**Kick-off: powered bender for rigid conduit**

Electricians on large building jobs bend rigid steel conduit by the hundred. Hand benders stop at the smaller sizes, so we want an electric conduit bender that one person can wheel to the work and run alone.

**Work**
- Rigid steel conduit to ANSI C80.1, trade sizes 1/2, 3/4, 1, 1 1/4, 1 1/2 and 2 inch. Outside diameters are 21.3, 26.7, 33.4, 42.2, 48.3 and 60.3 mm.
- Any angle up to 90 degrees after springback, with the angle readable to 5 degrees.
- Centreline radii no tighter than the electrical code's 4, 4 1/2, 5 3/4, 7 1/4, 8 1/4 and 9 1/2 inch.
- Bending the 2 inch size takes up to 4300 N m. A 90 degree bend should take under 20 seconds.
- Changing from one size to another must need no tools.

**Power and control**
- An ordinary 120 V, 20 A circuit.
- Motion stops when the operator lets go. Anything held in the hand stays below 30 V.

**Moving it**
- Through an 810 mm doorway, ready to work.
- Main unit under 140 kg without its removable tooling. Anything lifted off in normal use must be under 40 kg, a two-person lift.
- The handle must take a 600 N pull, for kerbs and ramps.
- Customers will own a second set of tooling for other conduit. It must ride on the machine without sliding off.

**Surroundings**
Dry indoor sites, with dust and rough handling.

**Making it**
About 1,000 a year. We are a metal fabrication and machining shop. This number won't pay for hardened forming tools or dies, and we have no automated assembly. It is a middle-priced trade machine: cost matters, but a breakdown on site costs the customer more.

## Design

**What 4300 N m does to the machine**

The 2 inch conduit sets the loads. If a grooved shoe turns and draws the conduit round itself, the straight tail pushes down on a support. With that support 229 mm to the side of the shoe's axis, the force is 4300 / 0.229 = 18.8 kN. The shoe is pushed up equally hard, so the frame must close this loop between spindle and leg.

For speed, 90 degrees in 20 s means at least 0.75 rpm. The torque is high and the speed very low, so the drive is mostly a gearing problem.

**One shoe for six sizes**

Six separate shoes would mean a change for every size and five loose castings on site. One shoe with all six grooves in a single stack would reach about 365 mm in front of the housing. I split the grooves into two sectors on opposite sides: four small sizes on one, 1 1/2 and 2 inch on the other. The front face then stands at 236 mm, and changing size means turning the shoe.

Each groove is half-round and 0.8 mm wider than its conduit, to support the wall against flattening. One lip falls away near the hook, so conduit can go in and out from the side.

The shoe is A356 aluminium, sand cast with cores and heat treated to T6. With its steel hooks it should weigh about 32 kg. More than half of that is the casting, so iron, at 2.7 times the density, would take it past the 40 kg limit. Casting asks for draft, even walls and machining stock on the bore, the stud bosses and the large hook's seat.

**Holding the conduit's end**

The large hook grips the 2 inch size about 93 mm from where the bend begins, so it pulls with 4300 / 0.093 = 46 kN. Steel conduit pressed that hard would bruise aluminium fingers, so both hooks are cast 42CrMo4, quenched and tempered. Three 20 mm shoulder screws reach 15 mm into the shoe and take the pull in shear: 46,000 / (3 x 314) = 49 MPa on average. The screw nearest the 2 inch groove takes about two thirds of the pull, which makes 99 MPa. The four smaller sizes share a stepped hook on four M10 screws. These have 1 mm of play in their holes, so friction must carry the pull; whether it does for 1 1/4 inch is still to be worked out.

**Gearing down in two chains**

A bought worm gear motor gives 250 N m at 25 rpm, and its worm holds the bend when power stops. The shoe needs at least 17 times that torque.

One chain can't do it. At a ratio of 23, a 12-tooth pinion would need about 280 teeth, a wheel 1.7 m across in ANSI 60. Two stages fit: 13 to 48 teeth in ANSI 40, then 12 to 76 in ANSI 60. Together they give 23.4, or 5850 N m before losses at 1.07 rpm.

The front chain pulls 4300 / 0.2305 = 18.7 kN and the rear one 7.0 kN. High-strength chains break at 44 and 19 kN, so they work at about 40% of that. This is above normal catalogue loading for steady running. A break would let the shoe kick back. At the usual slow-speed limit, a fifth of breaking, two strands count as 1.7 and carry 15 and 6.5 kN; three count as 2.5 and carry 22 and 9.5 kN. Both chains need three, as a heavier pitch would enlarge the whole housing, and shafts, spindle, leg tubes, depth and mass must be worked out again.

The jackshaft carries the front chain 32 mm ahead of its first bush's middle: 18.7 kN x 32 mm over 4190 mm³ is 143 MPa of bending, and 679 N m of twist adds 81 MPa of shear, which tempered 42CrMo4 bears. The pinion is welded on its front face only, outboard of the chain, where the shaft hardly bends. The weakest section is at the rear sprocket, where two 5 mm keyways leave a 25 mm core: the twist alone gives it 221 MPa of shear. Its fatigue life, with the rear chain's bending and the notches, must be worked out before release. The gearbox slides in slots to tighten the rear chain; a clamped cam folds the front chain's slack run round the pinion.

**Spindle and frame**

The spindle stands still, welded through a bulkhead and a back plate. The sprocket's hub turns on it on two dry phenolic sleeves. At the bulkhead, 18.8 kN acts 119 mm out: 2240 N m over 14,900 mm³ gives 150 MPa in S355 tube, leaving out the chain's opposing pull. The 1 1/2 inch conduit needs only about 60% of the torque but lies 86 mm further forward, so its moment is nearly the same.

The leg tube sees that moment too. A 50 x 75 x 4 box section gives about 130 MPa before the leg plate beside it is counted.

The shoe slides over the hub by hand and four studs on a 170 mm radius enter the sprocket. They have 0.8 mm of play, so one may take the load first: 25.3 kN over its 20 mm shank is 81 MPa in shear.

**Rollers that get out of the way**

Each size needs a roller at its own height and depth. The two large rollers stand in a support pinned to the right leg. The four small ones stand on a second support, hinged to the first, which swings down to clear the way for large conduit. The small rollers all tilt their conduit by the same 1.4 degrees, so one pointer serves all four sizes and a second serves the large pair.

**The 2 inch radius**

I set this groove at 228.5 mm, which is under the code's 241 mm. At 241 the roller would drop 13 mm, and its flange has only 11 mm above the support's base. The shoe's rim would also cover the pointer's tip at 240 mm. Curing both means a higher axis and a wider scale and housing. That must be done, with this groove at 242 mm; the doorway has 78 mm to spare.

**Control**

A 24 V pendant has a direction switch and a jog button. These drive two contactors, wired so that the second reaches the motor only through the first one's back contacts. With both released, a resistor brakes the motor.

A 13 A breaker is also the main switch. I expect it to trip in a jam near 350 N m at the gearbox, which puts 35 kN in the front chain and 13 kN in the rear one, both below breaking.

**Making a thousand a year**

- Frame plates, covers and uprights are laser-cut, with press-brake bends where they fold; the arch and the ring behind the front cover's opening are rolled, and the leg tubes are sawn box section. Holes stay clear of bends.
- Handle and rails are bent tube. The frame is MIG welded in a jig and powder coated, with fits masked.
- Sprocket and pinion are laser-cut, which their coarse teeth and low speed allow.
- Spindle, hub, pins and rollers are turned; circlip grooves are standard.
- Shoe and hooks justify patterns, but not dies.
- Gear motor, chains, rear sprockets, wheels, bushes, the keeper's spring, switches and fasteners are bought.

**Order of assembly**

Weld the frame, finish-boring the jackshaft tube before the peg and rails go on, then coat. Fit bushes, jackshaft and rear sprocket; slide in the gear motor, tighten its chain and fit the guard. Add the main sprocket, cam and front chain, clamp the cam against the slack run, and fit the front cover with its welded ring. Wire the controls and close the rear. Fit wheels, keeper with its spring, and handle, then the roller supports. Build up the shoe, slide it on, test the earth, make a trial bend and set the pointers.

**Check against the brief**

The changes still called for here and above aren't in the model below, and all hold up its release.

- *Six sizes:* met, one groove and one roller each.
- *Radii:* 1/2 to 1 1/4 inch met, at 108, 138, 176 and 222 mm. 1 1/2 inch to be tested on finished bends: the groove is at 210 mm, as conduit on its floor runs 0.4 mm further in, at 209.6 against the code's 209.55. 2 inch missed by 13 mm.
- *90 degrees after springback:* to be tested. I expect about 100 degrees before the idle hook meets the conduit.
- *Angle readable to 5 degrees:* to be tested. There is a tick every 5 and a longer one every 10. With these alone the operator would count from zero, so 0, 30, 60 and 90 are numbered.
- *4300 N m:* missed. A fifth of breaking is 8.8 kN for the front chain and 3.8 kN for the rear one, against pulls of 18.7 and 7.0 kN, so the drive must first be worked out with three strands. Losses are to be tested: they may take up to 26%; I expect about 4600 N m to remain.
- *Under 20 s:* met at rated speed, about 15 s with 8 degrees more for springback.
- *Size change without tools:* met, as the motor turns the shoe and the small rollers' support swings by hand.
- *120 V, 20 A:* 1400 W / 120 V = 11.7 A. The rectified current may reach 16 A rms, which is within the circuit's 20 A but over the breaker's 13 A. The breaker's rating and delay must be chosen again, so that it carries every bend yet trips before a chain breaks; then supply and breaker are to be tested.
- *Stops on release, under 30 V in the hand:* met, 24 V, and met as wired, as the jog button feeds both contactors' coils. How far the shoe runs on is to be tested, and a stuck contactor calls for the stop button described below.
- *810 mm doorway:* met, 732 mm over the axle.
- *Mass:* about 123 kg for the main unit and 32 kg for the shoe as drawn, both to be weighed. Two more strands in each chain, with full sprocket discs, add about 30 kg in front and 4 kg behind, which makes 157 kg and misses the 140 kg limit. The added front discs must be rings outside the drive studs, which saves about 18 kg, and the frame must lose at least what the larger housing adds; that sum is still to be made.
- *600 N on the handle:* to be tested. The bars hold: 300 N each, 357 mm from the upper end of the tab, gives 68 MPa, and S235 yields at 235 MPa. Local bending of the 4 mm back plate under the tabs isn't worked out, and must be before release.
- *Spare tooling:* missed. It rides on a rear peg behind a turning keeper. With the machine flat on its back a loose keeper could turn, so a wave spring pulls it against its knuckle with 40 N. At a friction of 0.15 and a radius of 8 mm that resists 48 N mm, while the keeper's own weight turns it with 9 N mm at most; rough handling is left to test. The same friction holds the keeper when it is turned up, so it doesn't drop shut by itself: the operator must turn it down once the spare is on, or nothing stops the spare from sliding off. The spare must also clear the motor and its cord, and their places are to be worked out. With the spare on and the working shoe off, the machine tips back at only about 4 degrees, so the spare must come off first. The axle must move back until the usual 10 degrees is safe; how far is to be worked out, as the motor is near.
- *Dry, dusty sites:* missed for dust. IP20 suits dry rooms, but it keeps no dust out of the chains, sleeves and contactors. The contactors need an IP54 box, for which the electrical plate must be laid out again; wear of the chains and sleeves is left to test.
- *Middle price:* not costed; the machine must be priced with all these changes.

The cover's opening alone would leave an 11.5 mm slot in front of the sprocket. An 8 mm deep ring welded behind its edge cuts this to 3.5 mm, to keep fingers off the chain.

One more weak spot remains: there is no emergency stop besides the breaker. A latching mushroom button within the operator's reach must cut the motor's supply, even if a contactor sticks. Its place, clear of the turning hooks, and contacts for the 16 A that the motor may draw are to be worked out.

design.py (build123d, millimetres) builds the pieces and their assembly, and ends with product, the parts list, where each made piece names the folder of its shop programs. Its other words: bodies: what moves as one, the first standing still; joins: how the copies of a body hold; joints: a tree, each at 0 in the pose drawn; stops: copies that meet at the end of a range; couples: gears, screws, belts and cables; cables: drawn only; order: each copy with the way it comes from, and how far; show: about six seconds of the product at work; comes_out: pulls right out; in_place: wound, tied or threaded where it sits; yearly: how many are made in a year; spec: the ratings, loads, sizes and flows of such a product. Part 1 of 3:

FILE: design.py
"""Electric bender for rigid conduit, trade sizes 1/2 to 2 inch."""
import math
from functools import cache

from build123d import *


# Housing; y = 0 is the face of the front cover
AXIS_Z, HALF, DEPTH = 600, 269, 120
PLATE, ARCH_T, COVER_T = 4, 3, 2
INSIDE = HALF - ARCH_T
BULKHEAD_Y, STANDOFF_L = 37, 12
LIP_W, COVER_SCREW_R, OPENING_R = 18, 258, 198
OPENING_T, OPENING_DEEP = 3, 8  # the ring behind the opening's edge keeps fingers off the chain
TICKS, TICK_W, TICK_DEEP = range(-10, 181, 5), 0.8, 0.3
TICK_SHORT, TICK_LONG = 8, 17
TICK_ROWS = 200, 235
NUMBERS, NUMBER_R = (0, 30, 60, 90), 260
DIGITS = {  # middles of the straight strokes, in steps of 1.8 mm
    "0": [(0, 2), (0, -2), (1, 1), (1, -1), (-1, 1), (-1, -1)], "3": [(0, 2), (0, 0), (0, -2), (1, 1), (1, -1)],
    "6": [(0, 2), (0, 0), (0, -2), (-1, 1), (-1, -1), (1, -1)], "9": [(0, 2), (0, 0), (0, -2), (-1, 1), (1, 1), (1, -1)]}
TAPPED, PILOT, CLEAR = 4, 3.3, 4.5  # M4 threads, pilot holes for 4.2 tapping screws, and clearance for both
LOCK_D, LOCK_BORE, LOCK_T = 8, 4.3, 0.5  # DIN 6798 A serrated washers under the M4 screws of covers and lid

# Legs, axle and rails
LEG_W, LEG_H, LEG_WALL, LEG_TOP, LEG_FRONT = 50, 75, 4, 265, -217
LEG_IN, LEG_BOTTOM = HALF - PLATE - LEG_W, LEG_TOP - LEG_H
FOOT_L, KNEE_Y = 54, -20
WHEEL_R, WHEEL_W, WHEEL_X, RIM_R, SPOKES = 150, 72, 280, 102, 8
AXLE_D, AXLE_Y, AXLE_HALF, SPLIT_PIN_X = 20, 167, 366, 359
COLLAR_D, COLLAR_WALL, COLLAR_L, ROLLER_COLLAR_L = 30, 4.5, 10, 9.5
RAIL_D, RAIL_WALL, RAIL_R, RAIL_JOG = 22, 2.5, 50, 12
RAIL_X, RAIL_Y, RAIL_TOP, RAIL_LOW = HALF - PLATE - RAIL_D / 2, 422, 613, 118

# Handle
BAR_D, BAR_WALL, BAR_R, BAR_LEAN = 32, 2.5, 65, 50
BAR_X, BAR_Y, BAR_Z, BAR_RISE, BAR_REACH = 250, 178, 625, 234, 234
CROSS_D, CROSS_WALL, CROSS_Z, CROSS_FLAT, VENT = 28, 2, 830, 20, 4
GRIP_D, GRIP_BORE, GRIP_L, GRIP_END = 37, 31, 129, 3
TAB_T, TAB_W, TAB_H, TAB_Z, TAB_PITCH = 5, 37, 66, 667, 38
TAB_REACH = (BAR_Y - BAR_D / 2 - DEPTH) / 2

# Spindle and main sprocket
SPINDLE_D, SPINDLE_WALL, SPINDLE_FRONT, SPINDLE_BACK, JOURNAL_D = 60, 8, -146, 240, 59.85
PEG_D, PEG_WALL, PEG_L, PEG_END = 75, 8, 108, 330
PEG_SOCKET = SPINDLE_BACK + PEG_L - PEG_END
HUB_D, HUB_WALL, HUB_FRONT, SLEEVE_D, SLEEVE_FIT, SLEEVE_BORE, SLEEVE_L = 75, 5, -138, 67, 67.1, 60.15, 50
WASHER_T, SPROCKET_T, SPROCKET_Y, END_PLAY, BEAD = 8, 10, 13.5, 0.6, 6  # BEAD is the room for a fillet weld
MAIN_WASHER, JACK_WASHER, JACK_WASHER_T, BEAD_DEEP = (90, 60.5), (50, 35.5), 6, 5
HUB_L, SPINDLE_RING = BULKHEAD_Y - WASHER_T - HUB_FRONT, END_PLAY - HUB_FRONT
CIRCLIPS = {  # DIN 471: groove diameter, thickness, groove width, lug height and width, back, gap, plier holes, grams
    12: (11.5, 1, 1.1, 3.3, 3.4, 1.8, 3.3, 1.7, 0.5), 20: (19, 1.2, 1.3, 4, 4, 2.6, 3.6, 2, 1.3),
    35: (33, 1.5, 1.6, 5.6, 5, 3.9, 5, 2.5, 4.1), 60: (57, 2, 2.15, 7.4, 5, 5.8, 6.3, 2.5, 13.3)}

# Chain drives: pitch, roller, inner width, outer width, plate height, large and small teeth, links
FRONT_CHAIN = (19.05, 11.91, 12.57, 22.6, 18, 76, 12, 84)  # ANSI 60
REAR_CHAIN = (12.7, 7.92, 7.85, 14.4, 12, 48, 13, 74)  # ANSI 40
JACK_APART, JACK_ANGLE, JACK_D, JACK_FIT, JACK_END = 312, 251, 35, 34.95, 176
JACK_TUBE_D, JACK_TUBE_L, BUSH_D, BUSH_L = 60, 90, 39, 30
JACK_TUBE_Y = SPROCKET_Y + SPROCKET_T + 2 * JACK_WASHER_T  # behind the chain's pins and master link; its weld lies behind the bulkhead
REAR_Y, REAR_T, REAR_L = JACK_TUBE_Y + JACK_TUBE_L + JACK_WASHER_T + END_PLAY, 7.2, 38
KEY_B, KEY_H, KEY_L, KEY_DEEP, KEY_RISE = 10, 8, 36, 5, 3.3  # DIN 6885
KEY_PLAY = 0.1  # in the rear sprocket's keyways, so that it slides over both keys
OUTPUT_KEY_B, OUTPUT_KEY_H, OUTPUT_KEY_L, OUTPUT_KEY_DEEP = 8, 7, 45, 4
MOTOR_HUB, MOTOR_HUB_L, SET_SCREW_Z = 40, 46, -14
CAM_T, CAM_NOSE, CAM_HEEL, CAM_THROW, POST_D, POST_L = 10, 26, 20, 45, 30, 26
POST = (-172, -275)  # from the shoe's axis; the cam folds the slack run round the pinion

# Gear motor and its mount
MOUNT_T, MOUNT_X, MOUNT_TOP, MOUNT_L = 5, 70, 375, 200
SLOT_X, SLOT_L, SLOT_W = 164, 30, 11
GEAR_Y, GEAR_Z, GEAR_BOLTS = 266, 296, (127, 73)
OUTPUT_D, WORM_DROP, MOTOR_BOX = 25, 60, (-290, 0, 45)
ACCESS_Y, ACCESS_Z, ACCESS_W, ACCESS_H = 177, 303, 46, 56
GEAR_W, GEAR_DEEP, GEAR_NOSE, NOSE_D, GEAR_TAP, SHIM_T, PARTITION_Y = 152, 104, 82, 72, 25, 2, 207
GUARD_T, GUARD_X, GUARD_Y, GUARD_Z = 1.5, (-212, 67), 181, (185, 436)
GUARD_SCREWS = [(x, GUARD_Z[1] + 13) for x in (-170, 25)]

# Shoe, about its own axis; Z runs forward from the front cover
POSE = -9
# grooves for ANSI C80.1 conduit: outside diameter, centreline radius, Z of the groove, Z of its front face
SMALL_GROOVES = [(21.3, 108, 220, 236), (26.7, 138, 187, 205), (33.4, 176, 148, 169), (42.2, 222, 101, 126)]
LARGE_GROOVES = [(48.3, 210, 168, 201), (60.3, 228.5, 82, 121)]
GROOVE_PLAY, DRAFT, SMALL_TOP, LARGE_TOP = 0.8, 1.5, SMALL_GROOVES[0][3], LARGE_GROOVES[0][3]
SHOE_BACK, SMALL_BACK, SHOE_HUB, SHOE_HUB_R, SHOE_BORE = 38, 72, 141, 49, 75.6
SMALL_SECTOR, LARGE_SECTOR = (85, 143, 205), (270, 318, 385)  # start, rib, tail
SMALL_SEAT, LARGE_SEAT, LARGE_END, SEAT_FROM = 33, 11, 19, 134  # the large seat is milled square into the sector's cast end
SMALL_BITE, LARGE_BITE = 4, 10  # a hook grips when its bend begins so many degrees past the start of its sector
SMALL_RELIEF, LARGE_RELIEF = 23, 28  # the lips fall away toward the hooks at these angles, and let conduit in and out from the side
WEB_Z, RIB, RIM_IN, GUSSET_Z, SKIRT_R, SKIRT_T = 128, 16, 168, 97, 93, 12
STUD_R, STUD_ANGLE, STUD_D, STUD_L, STUD_SHANK, STUD_FIT, STUD_DEEP = 170, 14, 24, 14, 20, 20.05, 30
BOSS_R, BOSS_STOCK = 21, 3
SCALE_ZERO, POINTER_R, POINTER_TIP, POINTER_Z, POINTER_T = 170, 205, 240, 10, 2
SMALL_RISE = 1.4  # degrees by which conduit rises toward each of the small rollers
# Each pointer is at zero when its hook grips, and sits on the back of the other sector
POINTER_POSTS = [(SCALE_ZERO + start - 270, back) for start, back in ((LARGE_SECTOR[0] + LARGE_BITE, SMALL_BACK), (SMALL_SECTOR[0] + SMALL_BITE - SMALL_RISE, SHOE_BACK))]
LARGE_HOOK_T, SMALL_HOOK_T, SMALL_HOOK_TOP, HOOK_STOCK = 66, 28, 58, 2  # the stock is milled off each seat
LARGE_PARTING, SMALL_PARTING, HOOK_PLAY, HOOK_EDGE, FINGERS = 24, 16, 1, 2.5, (10, 11, 13, 22)
HOOK_HEEL, HOOK_BLEND = 51, 30  # back of the stepped hook's largest finger, and the radius where it rises
LARGE_SCOOP, SMALL_SCOOP, BACKSET = 18, 12, 10  # two angles and a depth that leave room for conduit when the shoe is backed off
FITTED_D, FITTED_L, FITTED_THREAD, FITTED_NECK = 20, 60, 22, 4.8  # ISO 7379 shoulder screws, M16
FITTED_SUNK, FITTED_SEAT = 15, 20.03  # their shoulders reach into the shoe and take the large hook's pull in shear
LARGE_HOOK_SCREWS, LARGE_HOOK_HOLE = [(153, z) for z in (66, 116, 166)], (20.25, 32, FITTED_L - FITTED_SUNK)  # hole, counterbore, grip
SMALL_HOOK_SCREWS, SMALL_HOOK_HOLE = [(104, 172), (130, 151), (160, 113), (177, 87)], (11, 18, 17)  # a drill reaches each past the large sector's tail

# Roller supports
KNUCKLE_D, KNUCKLE_WALL, KNUCKLE_BORE, KNUCKLE_L = 20, 4, 12.5, 30
KNUCKLE_R, WELD_PLAY = KNUCKLE_D / 2, 0.8
KNUCKLE_STEP = KNUCKLE_L + WELD_PLAY
BASE_T, BASE_R, BASE_X, BASE_Y = 6, 8, 205, (-232, -11)
BASE_TOP = LEG_TOP + BASE_T
PIN_X, PIN_Z, PIN_Y, PIN_GRIP = HALF + KNUCKLE_R, 240, -213, 235
TOE_DROP, TOE_PLAY = 26, 0.3
PIN_FRONT = BASE_Y[1] + KNUCKLE_STEP - PIN_GRIP  # its ball lies behind the last knuckle
APRON_X = PIN_X + KNUCKLE_R
HINGE_Y, HINGE_Z, HINGE_D, HINGE_GRIP, SWING = -180, BASE_TOP - KNUCKLE_R, 12, 4 * KNUCKLE_STEP, 182.4
HINGE_X = APRON_X - BASE_R + math.sqrt((BASE_R + BASE_T + KNUCKLE_R) ** 2 - (HINGE_Z - LEG_TOP + BASE_R) ** 2)  # against the apron's bend
UPRIGHT_X, UPRIGHT_W, UPRIGHT_T, UPRIGHT_Y, UPRIGHT_HOLES = 229, 48, 10, (-211, -125, -39), (348, 314)
ROLLER_PIN_D, ROLLER_BORE, UPRIGHT_BORE, ROLLER_GRIP = 19.9, 20, 20.4, UPRIGHT_Y[1] - UPRIGHT_Y[0] + UPRIGHT_T + WELD_PLAY
PIN_HEAD, PIN_TIP, PIN_CHAMFER = (25, 3), 4, 0.8
SMALL_PIN_HEAD = (16, 1.5)  # thin, as it lies beside the next conduit
LARGE_ROLLERS, LARGE_ROLLER_L = [(18, 26), (25, 32)], 55  # waist and flange radius
LADDER_X, LADDER_W, LADDER_T, LADDER_Y = 283, 34, 5, (-235, -205, -169, -127, -75)
LADDER_Z, RUNGS, SMALL_PIN_D, SMALL_BORE, LADDER_BORE = BASE_TOP + BASE_T, [478 - 32 * k for k in range(6)], 12, 12.2, 12.4
LADDER_TABS, LADDER_TAB_H = [(308, 399), (308, 399), (308, 361), (308,), (308,)], 30
SMALL_ROLLERS = [(10, 15, RUNGS[0]), (10, 16, RUNGS[1]), (10, 16, 404), (14, 25, RUNGS[4])]  # waist, flange, height: all tilt their conduit alike

# Keeper: hangs behind the storage peg and keeps a spare shoe on; turned up, it lets the shoe pass
KEEPER_D, KEEPER_R, KEEPER_L, KEEPER_DROP, KEEPER_HOLE = 12, 20, 66, 44, 6.5
KEEPER_Y, KEEPER_Z = PEG_END + 11, AXIS_Z - PEG_D / 2 + PEG_WALL + KNUCKLE_R
SPRING_PIN_D, SPRING_PIN_L, SPRING_PIN_WALL, SPRING_PIN_CHAMFER, SPRING_PIN_SLOT = 4, 18, 0.8, 0.75, 0.48  # ISO 8752
KEEPER_SPRING_L = KEEPER_L - KEEPER_HOLE - SPRING_PIN_D / 2 - KEEPER_R - KNUCKLE_STEP  # between the pin and the knuckle

# Controls
WINDOW_W, WINDOW_H, WINDOW_Z = 300, 150, 724
WINDOW_SCREWS = [(s * x, z) for s in (1, -1) for x, z in ((85, 84), (159, -10), (85, -84))]
PANEL_W, PANEL_H, PANEL_T, PANEL_Y, PANEL_POSTS = 284, 134, 2, BULKHEAD_Y + STANDOFF_L, [(s * 132, z) for s in (1, -1) for z in (22, -57)]
UNITS = {"K1": (22, -24), "K2": (90, -24), "transformer": (-72, -30), "fuse": (-98, 38), "block": (-50, 38), "resistor": (34, 46), "rectifier": (92, 42)}
UNIT_HOLES = {"K1": [(0, 34), (0, -34)], "K2": [(0, 34), (0, -34)], "transformer": [(42, 0), (-42, 0)], "fuse": [(0, 24)],
              "block": [(0, 23), (0, -23)], "resistor": [(28, 0), (-28, 0)], "rectifier": [(0, 0)]}
EARTH, FRAME_EARTH, COVER_EARTH, M5_CLEAR = (-16, 44), (-140, 612), (-135, 20), 5.5  # M5 studs on bare metal
EARTH_NUT, LUGS = 5, 3  # a serrated nut holds each stud, and a lock nut clamps the ring lugs on it
RELAY = {"a": (-24, 6), "b": (24, 6), "no a": (-24, -30), "no b": (24, -30), "nc a": (-24, 30), "nc b": (24, 30), "coil": (-24, -12), "common": (24, -12)}
GLANDS = {"pendant": (195, 692), "mains": (-195, 682), "motor": (-195, 642)}
BREAKER, BREAKER_SCREWS = (-186, 738), (19, -19)

# Pendant, about its own foot; its lid faces along X
PENDANT_AT, PENDANT_TURN = (465, 760, 0), 17
BODY_W, BODY_L, BODY_Z, BODY_X, BODY_HUB, CORD_Z, CORD_X = 34, 120, 78, (-18, 20), 30, 116, -33
LID_T, GASKET_T, GASKET_SQUEEZED, LID_SCREWS, TOGGLE_Z, JOG_Z = 1.5, 1.6, 1.3, (50, -50), 16, -18
MAGNET_D, MAGNET_T, MAGNET_Z = 25, 8, 66
BLANK_D, BLANK_T, BLANK_L = 25, 3, 10  # the plug's collar tightens on the lower hub

UP, DOWN = (Align.CENTER, Align.CENTER, Align.MIN), (Align.CENTER, Align.CENTER, Align.MAX)


def polar(r, angle):
    return r * math.cos(math.radians(angle)), r * math.sin(math.radians(angle))


def front(x, y, z, turn=0):
    """A place whose Z looks forward and whose Y points up."""
    return Location((x, y, z), (90, 0, turn))


def rear(x, y, z):
    return Plane((x, y, z), x_dir=(-1, 0, 0), z_dir=(0, 1, 0)).location


def side(x, y, z, way=1):
    return Plane((x, y, z), x_dir=(0, way, 0), z_dir=(way, 0, 0)).location


def outline(*corners):
    """A polygon whose corners (x, y) or (x, y, radius) are rounded."""
    with BuildSketch() as shape:
        with BuildLine():
            Polyline(*[c[:2] for c in corners], close=True)
        make_face()
        for x, y, radius in (c for c in corners if len(c) == 3):
            fillet(shape.vertices().sort_by_distance((x, y, 0))[0], radius)
    face = shape.face()
    return face if face.normal_at().Z > 0 else -face


def bent(t, r, *points):
    """The section of sheet that is bent at right angles, from the corners of its middle line."""
    points = [Vector(p) for p in points]
    ways = [(q - p).normalized() for p, q in zip(points, points[1:])]
    with BuildSketch() as section:
        for k, (start, end, way) in enumerate(zip(points, points[1:], ways)):
            start, end = start + way * (r + t / 2) * (k > 0), end - way * (r + t / 2) * (k + 1 < len(ways))
            with Locations((start + end) / 2):
                Rectangle((end - start).length, t, rotation=90 * round(way.Y))
        for corner, before, after in zip(points[1:], ways, ways[1:]):
            with BuildSketch(), Locations(corner + (after - before) * (r + t / 2)):
                Circle(r + t)
                Circle(r, mode=Mode.SUBTRACT)
                Rectangle(r + t, r + t, align=[Align.MIN if v > 0 else Align.MAX for v in tuple(before - after)[:2]], mode=Mode.INTERSECT)
    return section.sketch


def arched(r, bottom):
    with BuildSketch() as shape:
        Circle(r)
        split(bisect_by=Plane.XZ, keep=Keep.BOTTOM)
        Rectangle(2 * r, AXIS_Z - bottom, align=(Align.CENTER, Align.MAX))
    return shape.sketch


def tube(d, bore, length, edge=0):
    with BuildPart() as piece:
        with BuildSketch():
            Circle(d / 2)
            Circle(bore / 2, mode=Mode.SUBTRACT)
        extrude(amount=length)
        if edge:
            chamfer(piece.edges().filter_by(GeomType.CIRCLE).group_by(SortBy.RADIUS)[-1], edge)
    return piece.part


def turned(*corners):
    """A solid of revolution from (radius, z) corners."""
    with BuildPart() as piece:
        with BuildSketch(Plane.XZ):
            add(outline(*corners))
        revolve(axis=Axis.Z)
    return piece.part


def bent_tube(d, wall, r, points):
    with BuildPart() as piece:
        with BuildLine() as path:
            FilletPolyline(*points, radius=r)
        with BuildSketch(Plane(points[0], z_dir=Vector(points[1]) - Vector(points[0]))):
            Circle(d / 2)
            Circle(d / 2 - wall, mode=Mode.SUBTRACT)
        sweep(path=path.wire())
    return piece.part


# ---- Chain geometry


def pitch_radius(pitch, teeth):
    return pitch / 2 / math.sin(math.pi / teeth)


def chain_legs(pitch, wheels):
    """Anticlockwise round wheels (centre, teeth; negative for one outside the loop): the angle at which the chain meets each, and the pitches round it and on to the next."""
    leaves, runs = [], []
    for (here, count), (there, next_count) in zip(wheels, wheels[1:] + wheels[:1]):
        apart, step = Vector(there) - Vector(here), pitch_radius(pitch, count) - pitch_radius(pitch, next_count)
        leaves.append(math.degrees(math.atan2(apart.Y, apart.X) - math.acos(step / apart.length)))
        runs.append(math.sqrt(apart.length**2 - step**2) / pitch)
    return [(leaves[k - 1], (leaves[k] - leaves[k - 1]) % math.copysign(360, count) * count / 360, runs[k]) for k, (_, count) in enumerate(wheels)]


def closing(chain, wheels, slack, taut):
    """The setting at which the chain just closes round wheels(setting)."""
    for _ in range(40):
        middle = (slack + taut) / 2
        needed = sum(wrap + run for _, wrap, run in chain_legs(chain[0], wheels(middle)))
        slack, taut = (middle, taut) if needed < chain[-1] else (slack, middle)
    return middle


def chain_pins(pitch, wheels):
    """Pin centres about the large sprocket, which comes first and has a gap on +X, and the turn of the small one, which comes last."""
    legs, pins = chain_legs(pitch, wheels), []
    along = (-legs[0][0] * wheels[0][1] / 360) % 1
    for (centre, count), (on, wrap, run) in zip(wheels, legs):
        turn = (on + along * 360 / count) % (360 / count)
        while along < wrap + run:
            angle = on + min(along, wrap) * 360 / count
            pins.append(Vector(centre) + Vector(polar(pitch_radius(pitch, count), angle)) + Vector(polar(max(0, along - wrap) * pitch, angle + 90)))
            along += 1
        along -= wrap + run
    return pins, turn


def front_wheels(cam_turn):
    pitch, roller, *_, large, small, _ = FRONT_CHAIN
    nose = Vector(POST) + Vector(polar(CAM_THROW, cam_turn))
    return [((0, 0), large), (nose, -math.pi / math.asin(pitch / (2 * CAM_NOSE + roller))), (JACK, small)]


def rear_wheels(gear_x):
    *_, large, small, _ = REAR_CHAIN
    return [((0, 0), large), ((gear_x - JACK_X, GEAR_Z - JACK_Z), small)]


def teeth(chain, count):
    """ISO 606 seats and flank angles."""
    pitch, seat, flank = chain[0], 0.51 * chain[1], 25 + 45 / count
    r = pitch_radius(pitch, count)
    with BuildSketch() as gap:
        with BuildLine():
            (x, y), (dx, dy) = polar(seat, 90 + flank), polar(pitch / 2, flank)
            ThreePointArc((r + x, y), (r - seat, 0), (r + x, -y))
            Polyline((r + x, -y), (r + x + dx, -y - dy), (r + x + dx, y + dy), (r + x, y))
        make_face()
    with BuildSketch() as wheel:
        Circle(r + 0.24 * pitch)
        with PolarLocations(0, count):
            add(gap.sketch, mode=Mode.SUBTRACT)
    return wheel.sketch


JACK = polar(JACK_APART, JACK_ANGLE)  # from the shoe's axis
JACK_X, JACK_Z = JACK[0], AXIS_Z + JACK[1]

GEAR_X, CAM_TURN = closing(REAR_CHAIN, rear_wheels, SLOT_X - SLOT_L, SLOT_X + SLOT_L), closing(FRONT_CHAIN, front_wheels, 90, 60)
FRONT_PINS, PINION_TURN = chain_pins(FRONT_CHAIN[0], front_wheels(CAM_TURN))
REAR_PINS, OUTPUT_TURN = chain_pins(REAR_CHAIN[0], rear_wheels(GEAR_X))
COVER_SCREWS = [(s * x, z) for s in (1, -1) for x, z in (polar(COVER_SCREW_R, 58), polar(COVER_SCREW_R, 8), (COVER_SCREW_R, -140), (COVER_SCREW_R, -315))]
RATING_HOLES, RATING_D = [(MOUNT_L - 46 + s * 34.5, -46 + t * 25) for s in (1, -1) for t in (1, -1)], 3.6  # for the rating plate
ACCESS_SCREWS = [(s * (ACCESS_W / 2 + 4), t * (ACCESS_H / 2 + 4)) for s in (1, -1) for t in (1, -1)]


# ---- Frame


def box_tube(length):
    with BuildPart() as piece:
        with BuildSketch():
            RectangleRounded(LEG_W, LEG_H, 2 * LEG_WALL)
            RectangleRounded(LEG_W - 2 * LEG_WALL, LEG_H - 2 * LEG_WALL, LEG_WALL, mode=Mode.SUBTRACT)
        extrude(amount=length)
    return piece.part


def make_leg_tube():
    return box_tube(DEPTH - LEG_FRONT - 2 * PLATE)


def make_cross_tube():
    return box_tube(2 * LEG_IN)

def make_right_leg():
    """X = 0 is the outer face; front flange and foot fold inward."""
    mid, bend, reach, heel = -PLATE / 2, 2 * PLATE, LEG_IN + 1 - HALF, LEG_FRONT + FOOT_L
    with BuildPart() as leg:
        with BuildSketch(Plane.YZ):
            add(outline((LEG_FRONT + bend, bend), (heel, bend), (KNEE_Y, LEG_BOTTOM - 3), (60, LEG_BOTTOM - 3), (140, 102), (220, 102, 10),
                        (220, LEG_BOTTOM - 2, 30), (DEPTH, LEG_BOTTOM - 2), (DEPTH, LEG_TOP), (LEG_FRONT + bend, LEG_TOP)))
            with Locations((AXLE_Y, WHEEL_R)):
                Circle(AXLE_D / 2 + 0.2, mode=Mode.SUBTRACT)
            with Locations((heel - 4, WHEEL_R)):
                Circle(5, mode=Mode.SUBTRACT)
        extrude(amount=-PLATE)
        with BuildSketch(Plane.XY.offset(bend + PLATE)):
            add(bent(PLATE, PLATE, (mid, LEG_FRONT + 2 * bend), (mid, LEG_FRONT - mid), (reach, LEG_FRONT - mid)))
        extrude(amount=LEG_TOP - bend - PLATE)
        with BuildSketch(Plane.XZ.offset(-LEG_FRONT)):
            add(outline((reach, 0), (-bend, 0), (-bend, 2 * bend), (reach, 2 * bend)))
        extrude(amount=-PLATE)
        with BuildSketch(Plane.XZ.offset(-heel)):
            add(bent(PLATE, PLATE, (mid, 2 * bend), (mid, -mid), (reach, -mid)))
        extrude(amount=FOOT_L - bend - PLATE)
        with Locations((reach + 20, heel - 21)):
            Cylinder(5.5, 3 * PLATE, mode=Mode.SUBTRACT)
    return leg.part


def make_left_leg():
    return mirror(make_right_leg(), Plane.YZ)


def make_arch():
    with BuildPart() as arch:
        with BuildSketch():
            add(arched(HALF, LEG_TOP))
            add(arched(INSIDE, 0), mode=Mode.SUBTRACT)
        extrude(amount=DEPTH - COVER_T)
    return arch.part


def make_lip():
    with BuildPart() as lip:
        with BuildSketch():
            add(arched(INSIDE, LEG_TOP))
            add(arched(INSIDE - LIP_W, 0), mode=Mode.SUBTRACT)
            with Locations(*COVER_SCREWS):
                Circle(TAPPED / 2, mode=Mode.SUBTRACT)
        extrude(amount=PLATE)
    return lip.part


def wall_plate(bottom):
    """What bulkhead and back plate share: they fill the arch, and carry spindle and jackshaft tube."""
    with BuildSketch() as plate:
        add(arched(INSIDE, LEG_TOP))
        Rectangle(2 * LEG_IN, AXIS_Z - bottom, align=(Align.CENTER, Align.MAX))
        Circle(SPINDLE_D / 2 + 0.1, mode=Mode.SUBTRACT)
        with Locations(JACK):
            Circle(JACK_TUBE_D / 2 + 0.1, mode=Mode.SUBTRACT)
    return plate.sketch


def make_bulkhead():
    with BuildPart() as plate:
        with BuildSketch():
            add(wall_plate(LEG_BOTTOM))
            with Locations(POST):
                Circle(POST_D / 2 + 0.1, mode=Mode.SUBTRACT)
            with Locations(*[(x, WINDOW_Z - AXIS_Z + z) for x, z in PANEL_POSTS]):
                Circle(8.7 / 2, mode=Mode.SUBTRACT)  # for M6 clinch standoffs
        extrude(amount=PLATE)
    return plate.part


def window(w, h):
    return outline((-w / 2, -h / 2, 6), (w / 2, -h / 2, 6), (w / 2, h / 2 - 35, 6), (w / 2 - 35, h / 2, 6), (35 - w / 2, h / 2, 6), (-w / 2, h / 2 - 35, 6))


REAR_SCREWS = [(x, WINDOW_Z + z) for x, z in WINDOW_SCREWS] + GUARD_SCREWS


def make_back_plate():
    floor = GUARD_Z[0] - 1 - AXIS_Z - PLATE / 2
    with BuildPart() as plate:
        with BuildSketch():
            add(wall_plate(GUARD_Z[0] - 1 + PLATE))
            with Locations((0, -AXIS_Z)):
                with Locations((0, WINDOW_Z)):
                    add(window(WINDOW_W, WINDOW_H), mode=Mode.SUBTRACT)
                with Locations(*REAR_SCREWS):
                    Circle(TAPPED / 2, mode=Mode.SUBTRACT)
                with Locations(*GLANDS.values()):
                    Circle(20.3 / 2, mode=Mode.SUBTRACT)  # for M20 glands
                with Locations(FRAME_EARTH):
                    Circle(M5_CLEAR / 2, mode=Mode.SUBTRACT)
                with Locations(BREAKER):
                    Circle(8, mode=Mode.SUBTRACT)
                    with Locations(*[(0, z) for z in BREAKER_SCREWS]):
                        Circle(CLEAR / 2, mode=Mode.SUBTRACT)
        extrude(amount=PLATE)
        with BuildSketch(Plane.YZ.offset(GUARD_X[0])):  # floor of the chain guard
            add(bent(PLATE, PLATE, (floor + 20, PLATE / 2), (floor, PLATE / 2), (floor, DEPTH - GUARD_Y)))
        extrude(amount=GUARD_X[1] - GUARD_X[0])
    return plate.part


def groove(d, r, z):
    """Corners of the DIN 471 groove for size d, in a shaft of radius r, from z on."""
    floor, wide = CIRCLIPS[d][0] / 2, CIRCLIPS[d][2]
    return [(r, z), (floor, z), (floor, z + wide), (r, z + wide)]


def make_spindle():
    """Z runs forward from the front cover."""
    r, bore, fit = SPINDLE_D / 2, SPINDLE_D / 2 - SPINDLE_WALL, JOURNAL_D / 2
    return turned((bore, -SPINDLE_BACK), (r, -SPINDLE_BACK), (r, -BULKHEAD_Y), (fit, -BULKHEAD_Y), *groove(SPINDLE_D, fit, SPINDLE_RING),
                  (fit, -SPINDLE_FRONT - 1), (fit - 1, -SPINDLE_FRONT), (bore, -SPINDLE_FRONT))


def make_storage_peg():  # stores a spare shoe
    with BuildPart() as peg:
        add(tube(PEG_D, PEG_D - 2 * PEG_WALL, PEG_L))
        with Locations((0, 0, PEG_L)):
            Hole(SPINDLE_D / 2 + 0.1, PEG_SOCKET)
    return peg.part


KEEPER_PATH = [(0, -KEEPER_L, 0), (0, 0, 0), (0, 0, -KEEPER_DROP)]


def make_keeper():
    with BuildPart() as keeper:
        with BuildLine() as path:
            FilletPolyline(*KEEPER_PATH, radius=KEEPER_R)
        with BuildSketch(Plane.XZ.offset(KEEPER_L)):
            Circle(KEEPER_D / 2)
        sweep(path=path.wire())
        chamfer(keeper.faces().filter_by(GeomType.PLANE).edges(), PIN_CHAMFER)
        with Locations((0, KEEPER_HOLE - KEEPER_L, 0)):
            Cylinder(SPRING_PIN_D / 2, KEEPER_D, mode=Mode.SUBTRACT)
    return keeper.part


def make_jackshaft_tube():
    return tube(JACK_TUBE_D, BUSH_D, JACK_TUBE_L)


def make_tensioner_post():  # tapped M12
    return tube(POST_D, 12, POST_L)


def gear_slots():
    with BuildSketch() as slots:
        with Locations((SLOT_X, GEAR_Y - DEPTH)), GridLocations(*GEAR_BOLTS, 2, 2):
            SlotOverall(SLOT_L, SLOT_W)
    return slots.sketch


def make_gearbox_mount():
    """Y runs back from the housing, Z = 0 is the top."""
    mid = HALF - MOUNT_T / 2
    with BuildPart() as mount:
        with BuildSketch(Plane.XZ):
            add(bent(MOUNT_T, MOUNT_T, (MOUNT_X, -MOUNT_T / 2), (mid, -MOUNT_T / 2), (mid, LEG_BOTTOM - MOUNT_TOP)))
        extrude(amount=-MOUNT_L)
        with BuildSketch():
            add(gear_slots())
        extrude(amount=-MOUNT_T, mode=Mode.SUBTRACT)
        with BuildSketch(Plane.YZ.offset(HALF)):
            with Locations((ACCESS_Y - DEPTH, ACCESS_Z - MOUNT_TOP)):
                RectangleRounded(ACCESS_W - 4, ACCESS_H - 4, 4)
                with Locations(*ACCESS_SCREWS):
                    Circle(TAPPED / 2)
            with Locations(*RATING_HOLES):
                Circle(RATING_D / 2)
        extrude(amount=-MOUNT_T, mode=Mode.SUBTRACT)
    return mount.part


def make_gearbox_shelf():
    with BuildPart() as shelf:
        with BuildSketch():
            add(outline((MOUNT_X, 0), (HALF - MOUNT_T, 0), (HALF - MOUNT_T, MOUNT_L), (MOUNT_X, MOUNT_L, 6)))
            add(gear_slots(), mode=Mode.SUBTRACT)
        extrude(amount=MOUNT_T)
    return shelf.part


def make_partition():
    """Spaces shelf and mount, and shuts the chain off from their open back; the gearbox's nose slides in its slot."""
    floor, edge = LEG_BOTTOM + MOUNT_T, MOUNT_X + PLATE / 2
    with BuildPart() as plate:
        with BuildSketch(Plane.XY.offset(floor)):
            add(bent(PLATE, PLATE, (HALF - 2 * MOUNT_T, PARTITION_Y), (edge, PARTITION_Y), (edge, GUARD_Y)))
        extrude(amount=MOUNT_TOP - MOUNT_T - floor)
        with BuildSketch(Plane.XZ.offset(-PARTITION_Y)), Locations((SLOT_X, GEAR_Z)):
            SlotCenterToCenter(SLOT_L - 10, NOSE_D + 4)
        extrude(amount=PLATE, both=True, mode=Mode.SUBTRACT)
    return plate.part


def rail_path(way):  # the top leaves the back plate square before it steps out
    return [(-way * RAIL_JOG, DEPTH, RAIL_TOP), (-way * RAIL_JOG, DEPTH + 48, RAIL_TOP), (0, 266, RAIL_TOP), (0, RAIL_Y, RAIL_TOP), (0, RAIL_Y, RAIL_LOW), (0, AXLE_Y + 15, RAIL_LOW)]


def make_right_rail():
    return bent_tube(RAIL_D, RAIL_WALL, RAIL_R, rail_path(1))


def make_left_rail():
    return bent_tube(RAIL_D, RAIL_WALL, RAIL_R, rail_path(-1))


def make_knuckle():
    return tube(KNUCKLE_D, KNUCKLE_BORE, KNUCKLE_L)


def make_axle_collar():
    return tube(COLLAR_D, COLLAR_D - 2 * COLLAR_WALL, COLLAR_L)


def make_roller_collar():
    return tube(COLLAR_D, COLLAR_D - 2 * COLLAR_WALL, ROLLER_COLLAR_L)


def make_axle():
    with BuildPart() as axle:
        Cylinder(AXLE_D / 2, 2 * AXLE_HALF)
        chamfer(axle.edges().filter_by(GeomType.CIRCLE), 1)
        with Locations((0, 0, SPLIT_PIN_X), (0, 0, -SPLIT_PIN_X)):
            Cylinder(2.5, AXLE_D, rotation=(0, 90, 0), mode=Mode.SUBTRACT)
    return axle.part


# ---- Handle

BAR_PATH = [(0, 0, 0), (0, 0, BAR_RISE), tuple(Vector(0, 0, BAR_RISE) + Vector(0, *polar(BAR_REACH, 90 - BAR_LEAN)))]
CROSS_HALF = BAR_X - BAR_D / 2


def make_handle_bar():
    return bent_tube(BAR_D, BAR_WALL, BAR_R, BAR_PATH)


def make_crossbar():
    """Tube along Z with both ends pressed flat."""
    wide, flat, whole = math.pi * (CROSS_D - CROSS_WALL) / 2 + CROSS_WALL, CROSS_HALF - CROSS_FLAT, CROSS_HALF - CROSS_FLAT - 1.2 * CROSS_D
    with BuildPart() as bar:
        for wall, mode in ((0, Mode.ADD), (CROSS_WALL, Mode.SUBTRACT)):
            for z, w, t in ((0, CROSS_D + 0.1, CROSS_D), (whole, CROSS_D + 0.1, CROSS_D), (flat, wide, 2 * CROSS_WALL + 0.1)):
                with BuildSketch(Plane.XY.offset(z)):
                    SlotOverall(w - 2 * wall, t - 2 * wall, rotation=90)
            loft(ruled=True, mode=mode)
        with BuildSketch(Plane.XY.offset(flat)):
            SlotOverall(wide, 2 * CROSS_WALL + 0.1, rotation=90)
        extrude(amount=CROSS_FLAT)
        mirror(about=Plane.XY)
        Cylinder(VENT / 2, CROSS_D, rotation=(90, 0, 0), align=UP, mode=Mode.SUBTRACT)  # vent underneath
    return bar.part


def make_handle_tab():
    """X = 0 is the line of the bolts; the edge at -X is welded."""
    with BuildPart() as tab:
        with BuildSketch():
            add(outline((-TAB_REACH, -TAB_H / 2), (TAB_W - TAB_REACH, -TAB_H / 2, 6), (TAB_W - TAB_REACH, TAB_H / 2, 6), (-TAB_REACH, TAB_H / 2)))
            with GridLocations(1, TAB_PITCH, 1, 2):
                Circle(4.5, mode=Mode.SUBTRACT)
        extrude(amount=TAB_T / 2, both=True)
    return tab.part


# ---- Covers

COVER_BOTTOM = LEG_BOTTOM - 2 * COVER_T


def tick_length(angle):
    return TICK_SHORT if angle % 10 else TICK_LONG


def make_cover_blank():
    floor = COVER_BOTTOM - AXIS_Z + COVER_T / 2
    with BuildPart() as cover:
        with BuildSketch():
            add(arched(HALF - 1, LEG_TOP + 1))
            Rectangle(2 * LEG_IN - 2, AXIS_Z - LEG_BOTTOM, align=(Align.CENTER, Align.MAX))
            Circle(OPENING_R, mode=Mode.SUBTRACT)
            with Locations(*COVER_SCREWS):
                Circle(CLEAR / 2, mode=Mode.SUBTRACT)
        extrude(amount=COVER_T)
        with BuildSketch(Plane.YZ):  # floor of the chain case
            add(bent(COVER_T, COVER_T, (floor + 10, COVER_T / 2), (floor, COVER_T / 2), (floor, -BULKHEAD_Y)))
        extrude(amount=LEG_IN - 1, both=True)
    return cover.part


def make_front_cover():
    with BuildPart() as cover:
        add(make_cover_blank())
        with BuildSketch(Plane.XY.offset(COVER_T)):
            for angle in TICKS:
                with Locations(*[Rot(0, 0, angle) * Pos(r, 0) for r in TICK_ROWS]):
                    Rectangle(tick_length(angle), TICK_W, align=(Align.MIN, Align.CENTER))
            for angle in NUMBERS:
                for k, digit in enumerate(str(angle)):
                    for x, y in DIGITS[digit]:
                        with Locations(Rot(0, 0, SCALE_ZERO - angle - 90) * Pos(6 * k - 3 * (len(str(angle)) - 1) + 1.8 * x, NUMBER_R + 1.8 * y)):
                            Rectangle(*((TICK_W, 3.6 + TICK_W) if x else (3.6 + TICK_W, TICK_W)))
        extrude(amount=-TICK_DEEP, mode=Mode.SUBTRACT)
    return cover.part


def make_opening_ring():
    return tube(2 * (OPENING_R + OPENING_T), 2 * OPENING_R, OPENING_DEEP)


def make_chain_guard():
    """Z = 0 is its back, Z runs toward the housing."""
    (x0, x1), (z0, z1), mid, deep, bend = GUARD_X, GUARD_Z, GUARD_T / 2, GUARD_Y - DEPTH, 2 * GUARD_T
    with BuildPart() as guard:
        with BuildSketch():
            add(outline((x0 + bend, z0), (x1, z0), (x1, MOUNT_TOP), (x1 - bend, MOUNT_TOP), (x1 - bend, z1 - bend), (x0 + bend, z1 - bend)))
        extrude(amount=GUARD_T)
        with BuildSketch(Plane.YZ.offset(x0 + bend + 2)):
            add(bent(GUARD_T, GUARD_T, (z1 - 10, mid), (z1 - mid, mid), (z1 - mid, deep - mid), (z1 + 22, deep - mid)))
        extrude(amount=x1 - x0 - 2 * bend - 4)
        for x, way, low in ((x0, 1, z0), (x1, -1, MOUNT_TOP + 2)):
            with BuildSketch(Plane.XZ.offset(-low)):
                add(bent(GUARD_T, GUARD_T, (x + way * 10, mid), (x + way * mid, mid), (x + way * mid, deep - 1)))
            extrude(amount=low - z1 + bend + 2)
        with Locations(*[(x, z, deep) for x, z in GUARD_SCREWS]):
            Cylinder(CLEAR / 2, 4 * GUARD_T, mode=Mode.SUBTRACT)
    return guard.part


def lid(shape, holes, t, d=CLEAR):
    with BuildPart() as piece:
        with BuildSketch():
            add(shape)
            with Locations(*holes):
                Circle(d / 2, mode=Mode.SUBTRACT)
        extrude(amount=t)
    return piece.part


def make_access_cover():
    return lid(RectangleRounded(ACCESS_W + 20, ACCESS_H + 20, 3), ACCESS_SCREWS, GUARD_T)


def make_control_cover():
    with BuildPart() as cover:
        add(lid(window(WINDOW_W + 34, WINDOW_H + 34), WINDOW_SCREWS, GUARD_T))
        with Locations(COVER_EARTH):
            Hole(M5_CLEAR / 2)
        with Locations((0, AXIS_Z - WINDOW_Z)):
            Hole(SPINDLE_D / 2 + BEAD + 2)  # clears the spindle's weld
    return cover.part


PANEL_SCREWS = {name: [(UNITS[name][0] + x, UNITS[name][1] + y) for x, y in holes] for name, holes in UNIT_HOLES.items()}


def make_electrical_plate():
    with BuildPart() as panel:
        add(lid(window(PANEL_W, PANEL_H), PANEL_POSTS, PANEL_T, 6.6))
        with Locations(*sum(PANEL_SCREWS.values(), [])):
            Hole(PILOT / 2)
        with Locations(EARTH):
            Hole(M5_CLEAR / 2)
    return panel.part


def make_breaker_guard():
    with BuildPart() as guard:
        with BuildSketch(Plane.XZ):
            add(bent(GUARD_T, GUARD_T, (-17, 22), (-17, GUARD_T / 2), (17, GUARD_T / 2), (17, 22)))
        extrude(amount=26, both=True)
        fillet(guard.edges().filter_by(Axis.X).group_by(Axis.Z)[-1], 6)
        Cylinder(7, 10, mode=Mode.SUBTRACT)
        with Locations(*[(0, y) for y in BREAKER_SCREWS]):
            Cylinder(CLEAR / 2, 10, mode=Mode.SUBTRACT)
    return guard.part


def make_switch_guard():
    """The pendant's lid, with a wing on each side of the switches."""
    wing = BODY_W / 2 + 1.5 * LID_T
    plate = lid(SlotOverall(BODY_L, BODY_W, rotation=90), [(0, y) for y in LID_SCREWS], LID_T)
    with BuildPart() as guard:
        add(plate)
        with BuildSketch(Plane.XZ):
            add(bent(LID_T, LID_T, (-wing, 30), (-wing, LID_T / 2), (wing, LID_T / 2), (wing, 30)))
        extrude(amount=38, both=True)
        with BuildSketch(Plane.YZ):
            add(outline((-38, 6), (-14, 30), (-38, 30)))
            add(outline((38, 6), (38, 30), (34, 30)))
        extrude(amount=BODY_W, both=True, mode=Mode.SUBTRACT)
        with Locations((0, TOGGLE_Z), (0, JOG_Z)):
            Cylinder(12.2 / 2, 10, mode=Mode.SUBTRACT)
    return guard.part


# ---- Drive


def make_main_sprocket():
    with BuildPart() as sprocket:
        with BuildSketch():
            add(teeth(FRONT_CHAIN, FRONT_CHAIN[5]))
            Circle(HUB_D / 2 + 0.1, mode=Mode.SUBTRACT)
            with PolarLocations(STUD_R, 4, STUD_ANGLE + POSE):
                Circle(STUD_D / 2 + 0.4, mode=Mode.SUBTRACT)
        extrude(amount=SPROCKET_T)
    return sprocket.part


def make_hub():
    with BuildPart() as hub:
        add(tube(HUB_D, HUB_D - 2 * HUB_WALL, HUB_L, 1))
        with Locations((0, 0, SLEEVE_L / 2), (0, 0, HUB_L - SLEEVE_L / 2)):
            Cylinder(SLEEVE_D / 2, SLEEVE_L, mode=Mode.SUBTRACT)
    return hub.part


def make_sleeve():
    return tube(SLEEVE_FIT, SLEEVE_BORE, SLEEVE_L, 0.5)


def make_main_washer():
    with BuildPart() as washer:
        add(tube(*MAIN_WASHER, WASHER_T))
        with Locations((0, 0, WASHER_T)):
            Hole(SPINDLE_D / 2 + BEAD, BEAD_DEEP)  # clears the spindle's weld
    return washer.part


def make_jackshaft_washer():
    return tube(*JACK_WASHER, JACK_WASHER_T)

def make_gearbox_shim():  # fills the room that the gearbox needs to slide into its mount
    return lid(RectangleRounded(GEAR_W, GEAR_DEEP, 6), GridLocations(*GEAR_BOLTS, 2, 2).locations, SHIM_T, SLOT_W)


def make_pinion():
    return lid(teeth(FRONT_CHAIN, FRONT_CHAIN[6]), [(0, 0)], SPROCKET_T, JACK_D + 0.1)


JACK_FRONT = SPROCKET_Y - BEAD
JACK_L, JACK_KEY, JACK_RING = JACK_END - JACK_FRONT, REAR_Y + REAR_L - KEY_L - JACK_FRONT, REAR_Y + REAR_L + 0.1 - JACK_FRONT


def make_jackshaft():
    """Z runs back from the pinion's end; the keyways run out at the other, and the circlip keeps the keys in."""
    r = JACK_FIT / 2
    with BuildPart() as shaft:
        add(turned((0, 0), (r - 1, 0), (r, 1), *groove(35, r, JACK_RING), (r, JACK_L - 1), (r - 1, JACK_L), (0, JACK_L)))
        for way in (1, -1):
            with BuildSketch(Plane((way * (JACK_D / 2 - KEY_DEEP), 0, JACK_KEY), x_dir=(0, 0, 1), z_dir=(way, 0, 0))):
                SlotCenterPoint((KEY_L, 0), (0, 0), KEY_B)
            extrude(amount=KEY_H, mode=Mode.SUBTRACT)
    return shaft.part


def make_tensioner_cam():
    with BuildSketch() as shape:
        slant = math.degrees(math.asin((CAM_NOSE - CAM_HEEL) / CAM_THROW))
        (x0, y0), (x1, y1) = polar(CAM_HEEL, 90 + slant), polar(CAM_NOSE, 90 + slant)
        with BuildLine():
            ThreePointArc((x0, y0), (-CAM_HEEL, 0), (x0, -y0))
            Line((x0, -y0), (CAM_THROW + x1, -y1))
            ThreePointArc((CAM_THROW + x1, -y1), (CAM_THROW + CAM_NOSE, 0), (CAM_THROW + x1, y1))
            Line((CAM_THROW + x1, y1), (x0, y0))
        make_face()
    return lid(shape.sketch, [(0, 0)], CAM_T, 13)

# ---- Shoe and hooks


def wall(angle, offset, lean=DRAFT):
    """An end face of a sector: X runs out along the angle, Y along the shoe's axis, and Z looks clockwise."""
    return Rot(0, 0, angle - 90) * Plane.YZ.offset(offset).location * Rot(-lean, 0, 0)


SMALL_FACE, LARGE_FACE, LARGE_CAST_FACE = wall(SMALL_SECTOR[0], SMALL_SEAT), wall(LARGE_SECTOR[0], LARGE_SEAT, 0), wall(LARGE_SECTOR[0], LARGE_END)
SMALL_TAIL, LARGE_TAIL = wall(SMALL_SECTOR[2] + 180, 3), wall(LARGE_SECTOR[2] + 180, 3)


def sector(section, start, end):
    with BuildPart() as piece:
        with BuildSketch(Plane.XZ.rotated((0, 0, 50))):
            add(section)
        revolve(axis=Axis.Z)
        for face in (start, end):
            split(bisect_by=Plane(face), keep=Keep.BOTTOM)
    return piece.part


def relieved(body, bite, angle, lips):
    """Takes the lips (radius, from Z, to Z) down along a flat that begins where the bend does."""
    with BuildPart() as piece:
        add(body)
        for r, low, high in lips:
            with Locations(Rot(0, 0, bite - angle) * Pos(polar(r, angle)[0], 0, low)):
                Box(r, 2 * r, high - low, align=(Align.MIN, Align.CENTER, Align.MIN), mode=Mode.SUBTRACT)
    return piece.part


def grooved(section, grooves):
    with BuildSketch() as shape:
        add(section)
        for d, r, z, _ in grooves:
            with Locations((r, z)):
                Circle((d + GROOVE_PLAY) / 2, mode=Mode.SUBTRACT)
    return shape.sketch


def pockets(section, angles, seat, lean, middle):
    """The two hollows of a sector, one on each side of its rib; its walls have their sizes at the height middle."""
    (start, rib, tail), shift = angles, middle * math.tan(math.radians(lean))
    halves = [sector(section, wall(a, near + shift, lean), wall(b + 180, far + shift, lean)) for a, near, b, far in ((start, seat, rib, -RIB / 2), (rib, -RIB / 2, tail, -RIB))]
    return [half.fillet(5, half.edges()) for half in halves]


def bosses():
    """For the drive studs; they run up into the hollows and end inside the walls."""
    with BuildPart() as piece:
        with Locations((0, 0, -SPROCKET_Y - BOSS_STOCK)), PolarLocations(STUD_R, 4, STUD_ANGLE):
            Cone(BOSS_R, BOSS_R + polar(170, DRAFT)[1], 170, align=UP)
        add(turned((0, -20), (196, -20), (196, 104), (140, 156), (0, 156)), mode=Mode.INTERSECT)
    return piece.part


def small_section():
    steps = [corner for (_, r, _, z), (_, _, _, low) in zip(SMALL_GROOVES, SMALL_GROOVES[1:]) for corner in ((r, z), (r, low, 3))]
    _, r0, _, z0 = SMALL_GROOVES[-1]
    return grooved(outline((44, SHOE_BACK), (126, SHOE_BACK), (162, SMALL_BACK), (r0, SMALL_BACK), (r0, z0), *steps[::-1],
                           (87, SMALL_TOP, 3), (84, 180, 20), (44, SHOE_HUB - 6)), SMALL_GROOVES)


def large_section():
    (_, r1, *_), (_, r2, _, step) = LARGE_GROOVES
    return grooved(outline((44, SHOE_BACK), (r2, SHOE_BACK), (r2, step), (r1, step + 12, 4), (r1, LARGE_TOP), (RIM_IN, LARGE_TOP), (44, SHOE_HUB - 4)), LARGE_GROOVES)


@cache
def shoe_casting():
    (_, r1, z1, _), (_, r2, z2, step) = LARGE_GROOVES
    behind_small = outline((54, 20), (188, 20), (186, 96, 15), (114, 173), (99, 173), (57, 124))
    behind_large = outline((54, 20), (184, 20), (181, WEB_Z - RIB), (57, WEB_Z - RIB))
    before_large = outline((55, WEB_Z), (RIM_IN - 3, WEB_Z), (RIM_IN, 220), (52, 220))
    with BuildPart() as lump:  # round the screws of the large hook
        with Locations((0, -RIM_IN, WEB_Z - 10)):
            Box(86, 70, 68, align=UP)
        draft(lump.faces().filter_by(Plane.XY, reverse=True), Plane.XY.offset(WEB_Z), 3)
        fillet(lump.edges(), 16)
    with BuildPart() as hollows:
        add(pockets(behind_small, SMALL_SECTOR, -2, DRAFT, SMALL_BACK))
        add(pockets(behind_large, LARGE_SECTOR, -24, DRAFT, SHOE_BACK))
        with Locations(polar(163, LARGE_SECTOR[0] + 7)):  # fills the corner between a boss and the hook's seat, round its rear screw
            Cone(28, 33, 190, align=UP, mode=Mode.SUBTRACT)
    with BuildPart() as shoe:
        add(turned((0, SHOE_BACK), (SHOE_HUB_R + 3, SHOE_BACK), (SHOE_HUB_R, SHOE_HUB, 3), (0, SHOE_HUB)))
        add(relieved(sector(small_section(), SMALL_FACE, SMALL_TAIL), SMALL_SECTOR[0] + SMALL_BITE, SMALL_RELIEF, [(r, z, SMALL_TOP) for _, r, z, _ in SMALL_GROOVES]))
        add(relieved(sector(large_section(), LARGE_CAST_FACE, LARGE_TAIL), LARGE_SECTOR[0] + LARGE_BITE, LARGE_RELIEF, [(r2, z2, step), (r1, step, z1)]))
        with BuildSketch(Plane.XY.offset(SHOE_BACK)):  # gussets between the sectors
            Polygon(polar(146, 21), polar(124, 75), polar(124, 201), polar(132, 267), align=None)
        extrude(amount=GUSSET_Z - SHOE_BACK, taper=DRAFT)
        fillet(shoe.edges(Select.NEW).filter_by_position(Axis.Z, SHOE_BACK + 1, GUSSET_Z + 1), 4)
        add(hollows.part, mode=Mode.SUBTRACT)
        add(bosses())
        add([hollow - lump.part for hollow in pockets(before_large, LARGE_SECTOR, -2, -DRAFT, LARGE_TOP)], mode=Mode.SUBTRACT)
        for angle, back in POINTER_POSTS:
            with BuildSketch(Plane.XY.offset(back + 2)), Locations(polar(POINTER_R, angle)):
                Circle(13)
            extrude(amount=POINTER_Z - back - 2, taper=DRAFT)
            fillet(shoe.edges(Select.NEW), 3)
        with BuildSketch(Plane.XY.offset(SHOE_BACK)):  # round skirts behind the gussets
            for start in (LARGE_SECTOR[2] - 360, SMALL_SECTOR[2]):
                SlotArc(Edge.make_circle(SKIRT_R, start_angle=start - 1, end_angle=start + 54), SKIRT_T)
        extrude(amount=-SHOE_BACK, taper=DRAFT)
        with Locations((0, 0, SHOE_BACK)), PolarLocations(69, 2, 48):
            Cone(16, 12, 42, align=UP, mode=Mode.SUBTRACT)
        fillet(shoe.edges(Select.LAST).group_by(Axis.Z)[-1], 6)
        for z, r, start, arc, wide in ((LARGE_TOP, 190, 289, 22, 18), (SMALL_TOP, 99, 102, 62, 11)):  # fields for the size marks
            with BuildSketch(Plane.XY.offset(z)):
                SlotArc(Edge.make_circle(r, start_angle=start, end_angle=start + arc), wide)
            extrude(amount=-1.2, mode=Mode.SUBTRACT)
    return shoe.part


LARGE_TAP, SMALL_TAP, POINTER_TAP, STUD_HOLE = 44, 24, 16, 32  # depths of the drilled holes
FITTED_DEEP = FITTED_SUNK + 1.5  # the shoulder stays off the floor, so that the head clamps the hook
POINTERS = [Location((*polar(POINTER_R, angle), POINTER_Z), angle) for angle, _ in POINTER_POSTS]


def make_shoe():
    with BuildPart() as shoe:
        add(shoe_casting())
        split(bisect_by=Plane.XY.offset(-SPROCKET_Y))
        Cylinder(SHOE_BORE / 2, 3 * SHOE_HUB, mode=Mode.SUBTRACT)
        with Locations((0, 0, -SPROCKET_Y)), PolarLocations(STUD_R, 4, STUD_ANGLE):
            Cylinder(STUD_SHANK / 2, STUD_HOLE, align=UP, mode=Mode.SUBTRACT)
        with Locations(*POINTERS):
            Cylinder(3, POINTER_TAP, align=UP, mode=Mode.SUBTRACT)  # M6
        with Locations(LARGE_FACE * Pos(SEAT_FROM, 0)):
            Box(HALF, SMALL_TOP, LARGE_END - LARGE_SEAT, align=Align.MIN, mode=Mode.SUBTRACT)
        for face, screws, d, deep in ((LARGE_FACE, LARGE_HOOK_SCREWS, FITTED_SEAT, FITTED_DEEP), (LARGE_FACE, LARGE_HOOK_SCREWS, 16, LARGE_TAP), (SMALL_FACE, SMALL_HOOK_SCREWS, 10, SMALL_TAP)):
            with Locations(*[face * Pos(*at) for at in screws]):
                Cylinder(d / 2, deep, align=DOWN, mode=Mode.SUBTRACT)  # M16, M10
    return shoe.part


def cradle(d, r, bite, seat, scoop, parting, top, z):
    """X of a finger's inside at the height z, before draft. It leans a little less than the gripped conduit, which beds into it from the outer end."""
    slope = math.tan(math.radians(bite))
    lean, flare, drafted = (math.tan(math.radians(angle)) for angle in (bite - 2 * DRAFT, scoop, DRAFT))
    waist = math.hypot(1, slope) * (r + d / 2) + (seat + top) * slope - (top - parting) * (lean + drafted)
    return waist + (z - parting) * (lean if z > parting else -flare)


def hook_body(corners, parting, top):
    """X is the radius, Y the shoe's axis, Z = 0 the seat; corners gives the outline at each height, and the draft runs both ways from the parting."""
    with BuildPart() as body:
        for z in (-HOOK_STOCK, parting, top):
            with BuildSketch(Plane.XY.offset(z)):
                add(outline(*corners(z)))
                if z != parting:
                    offset(amount=-abs(z - parting) * math.tan(math.radians(DRAFT)))
        loft(ruled=True)
    return body.part
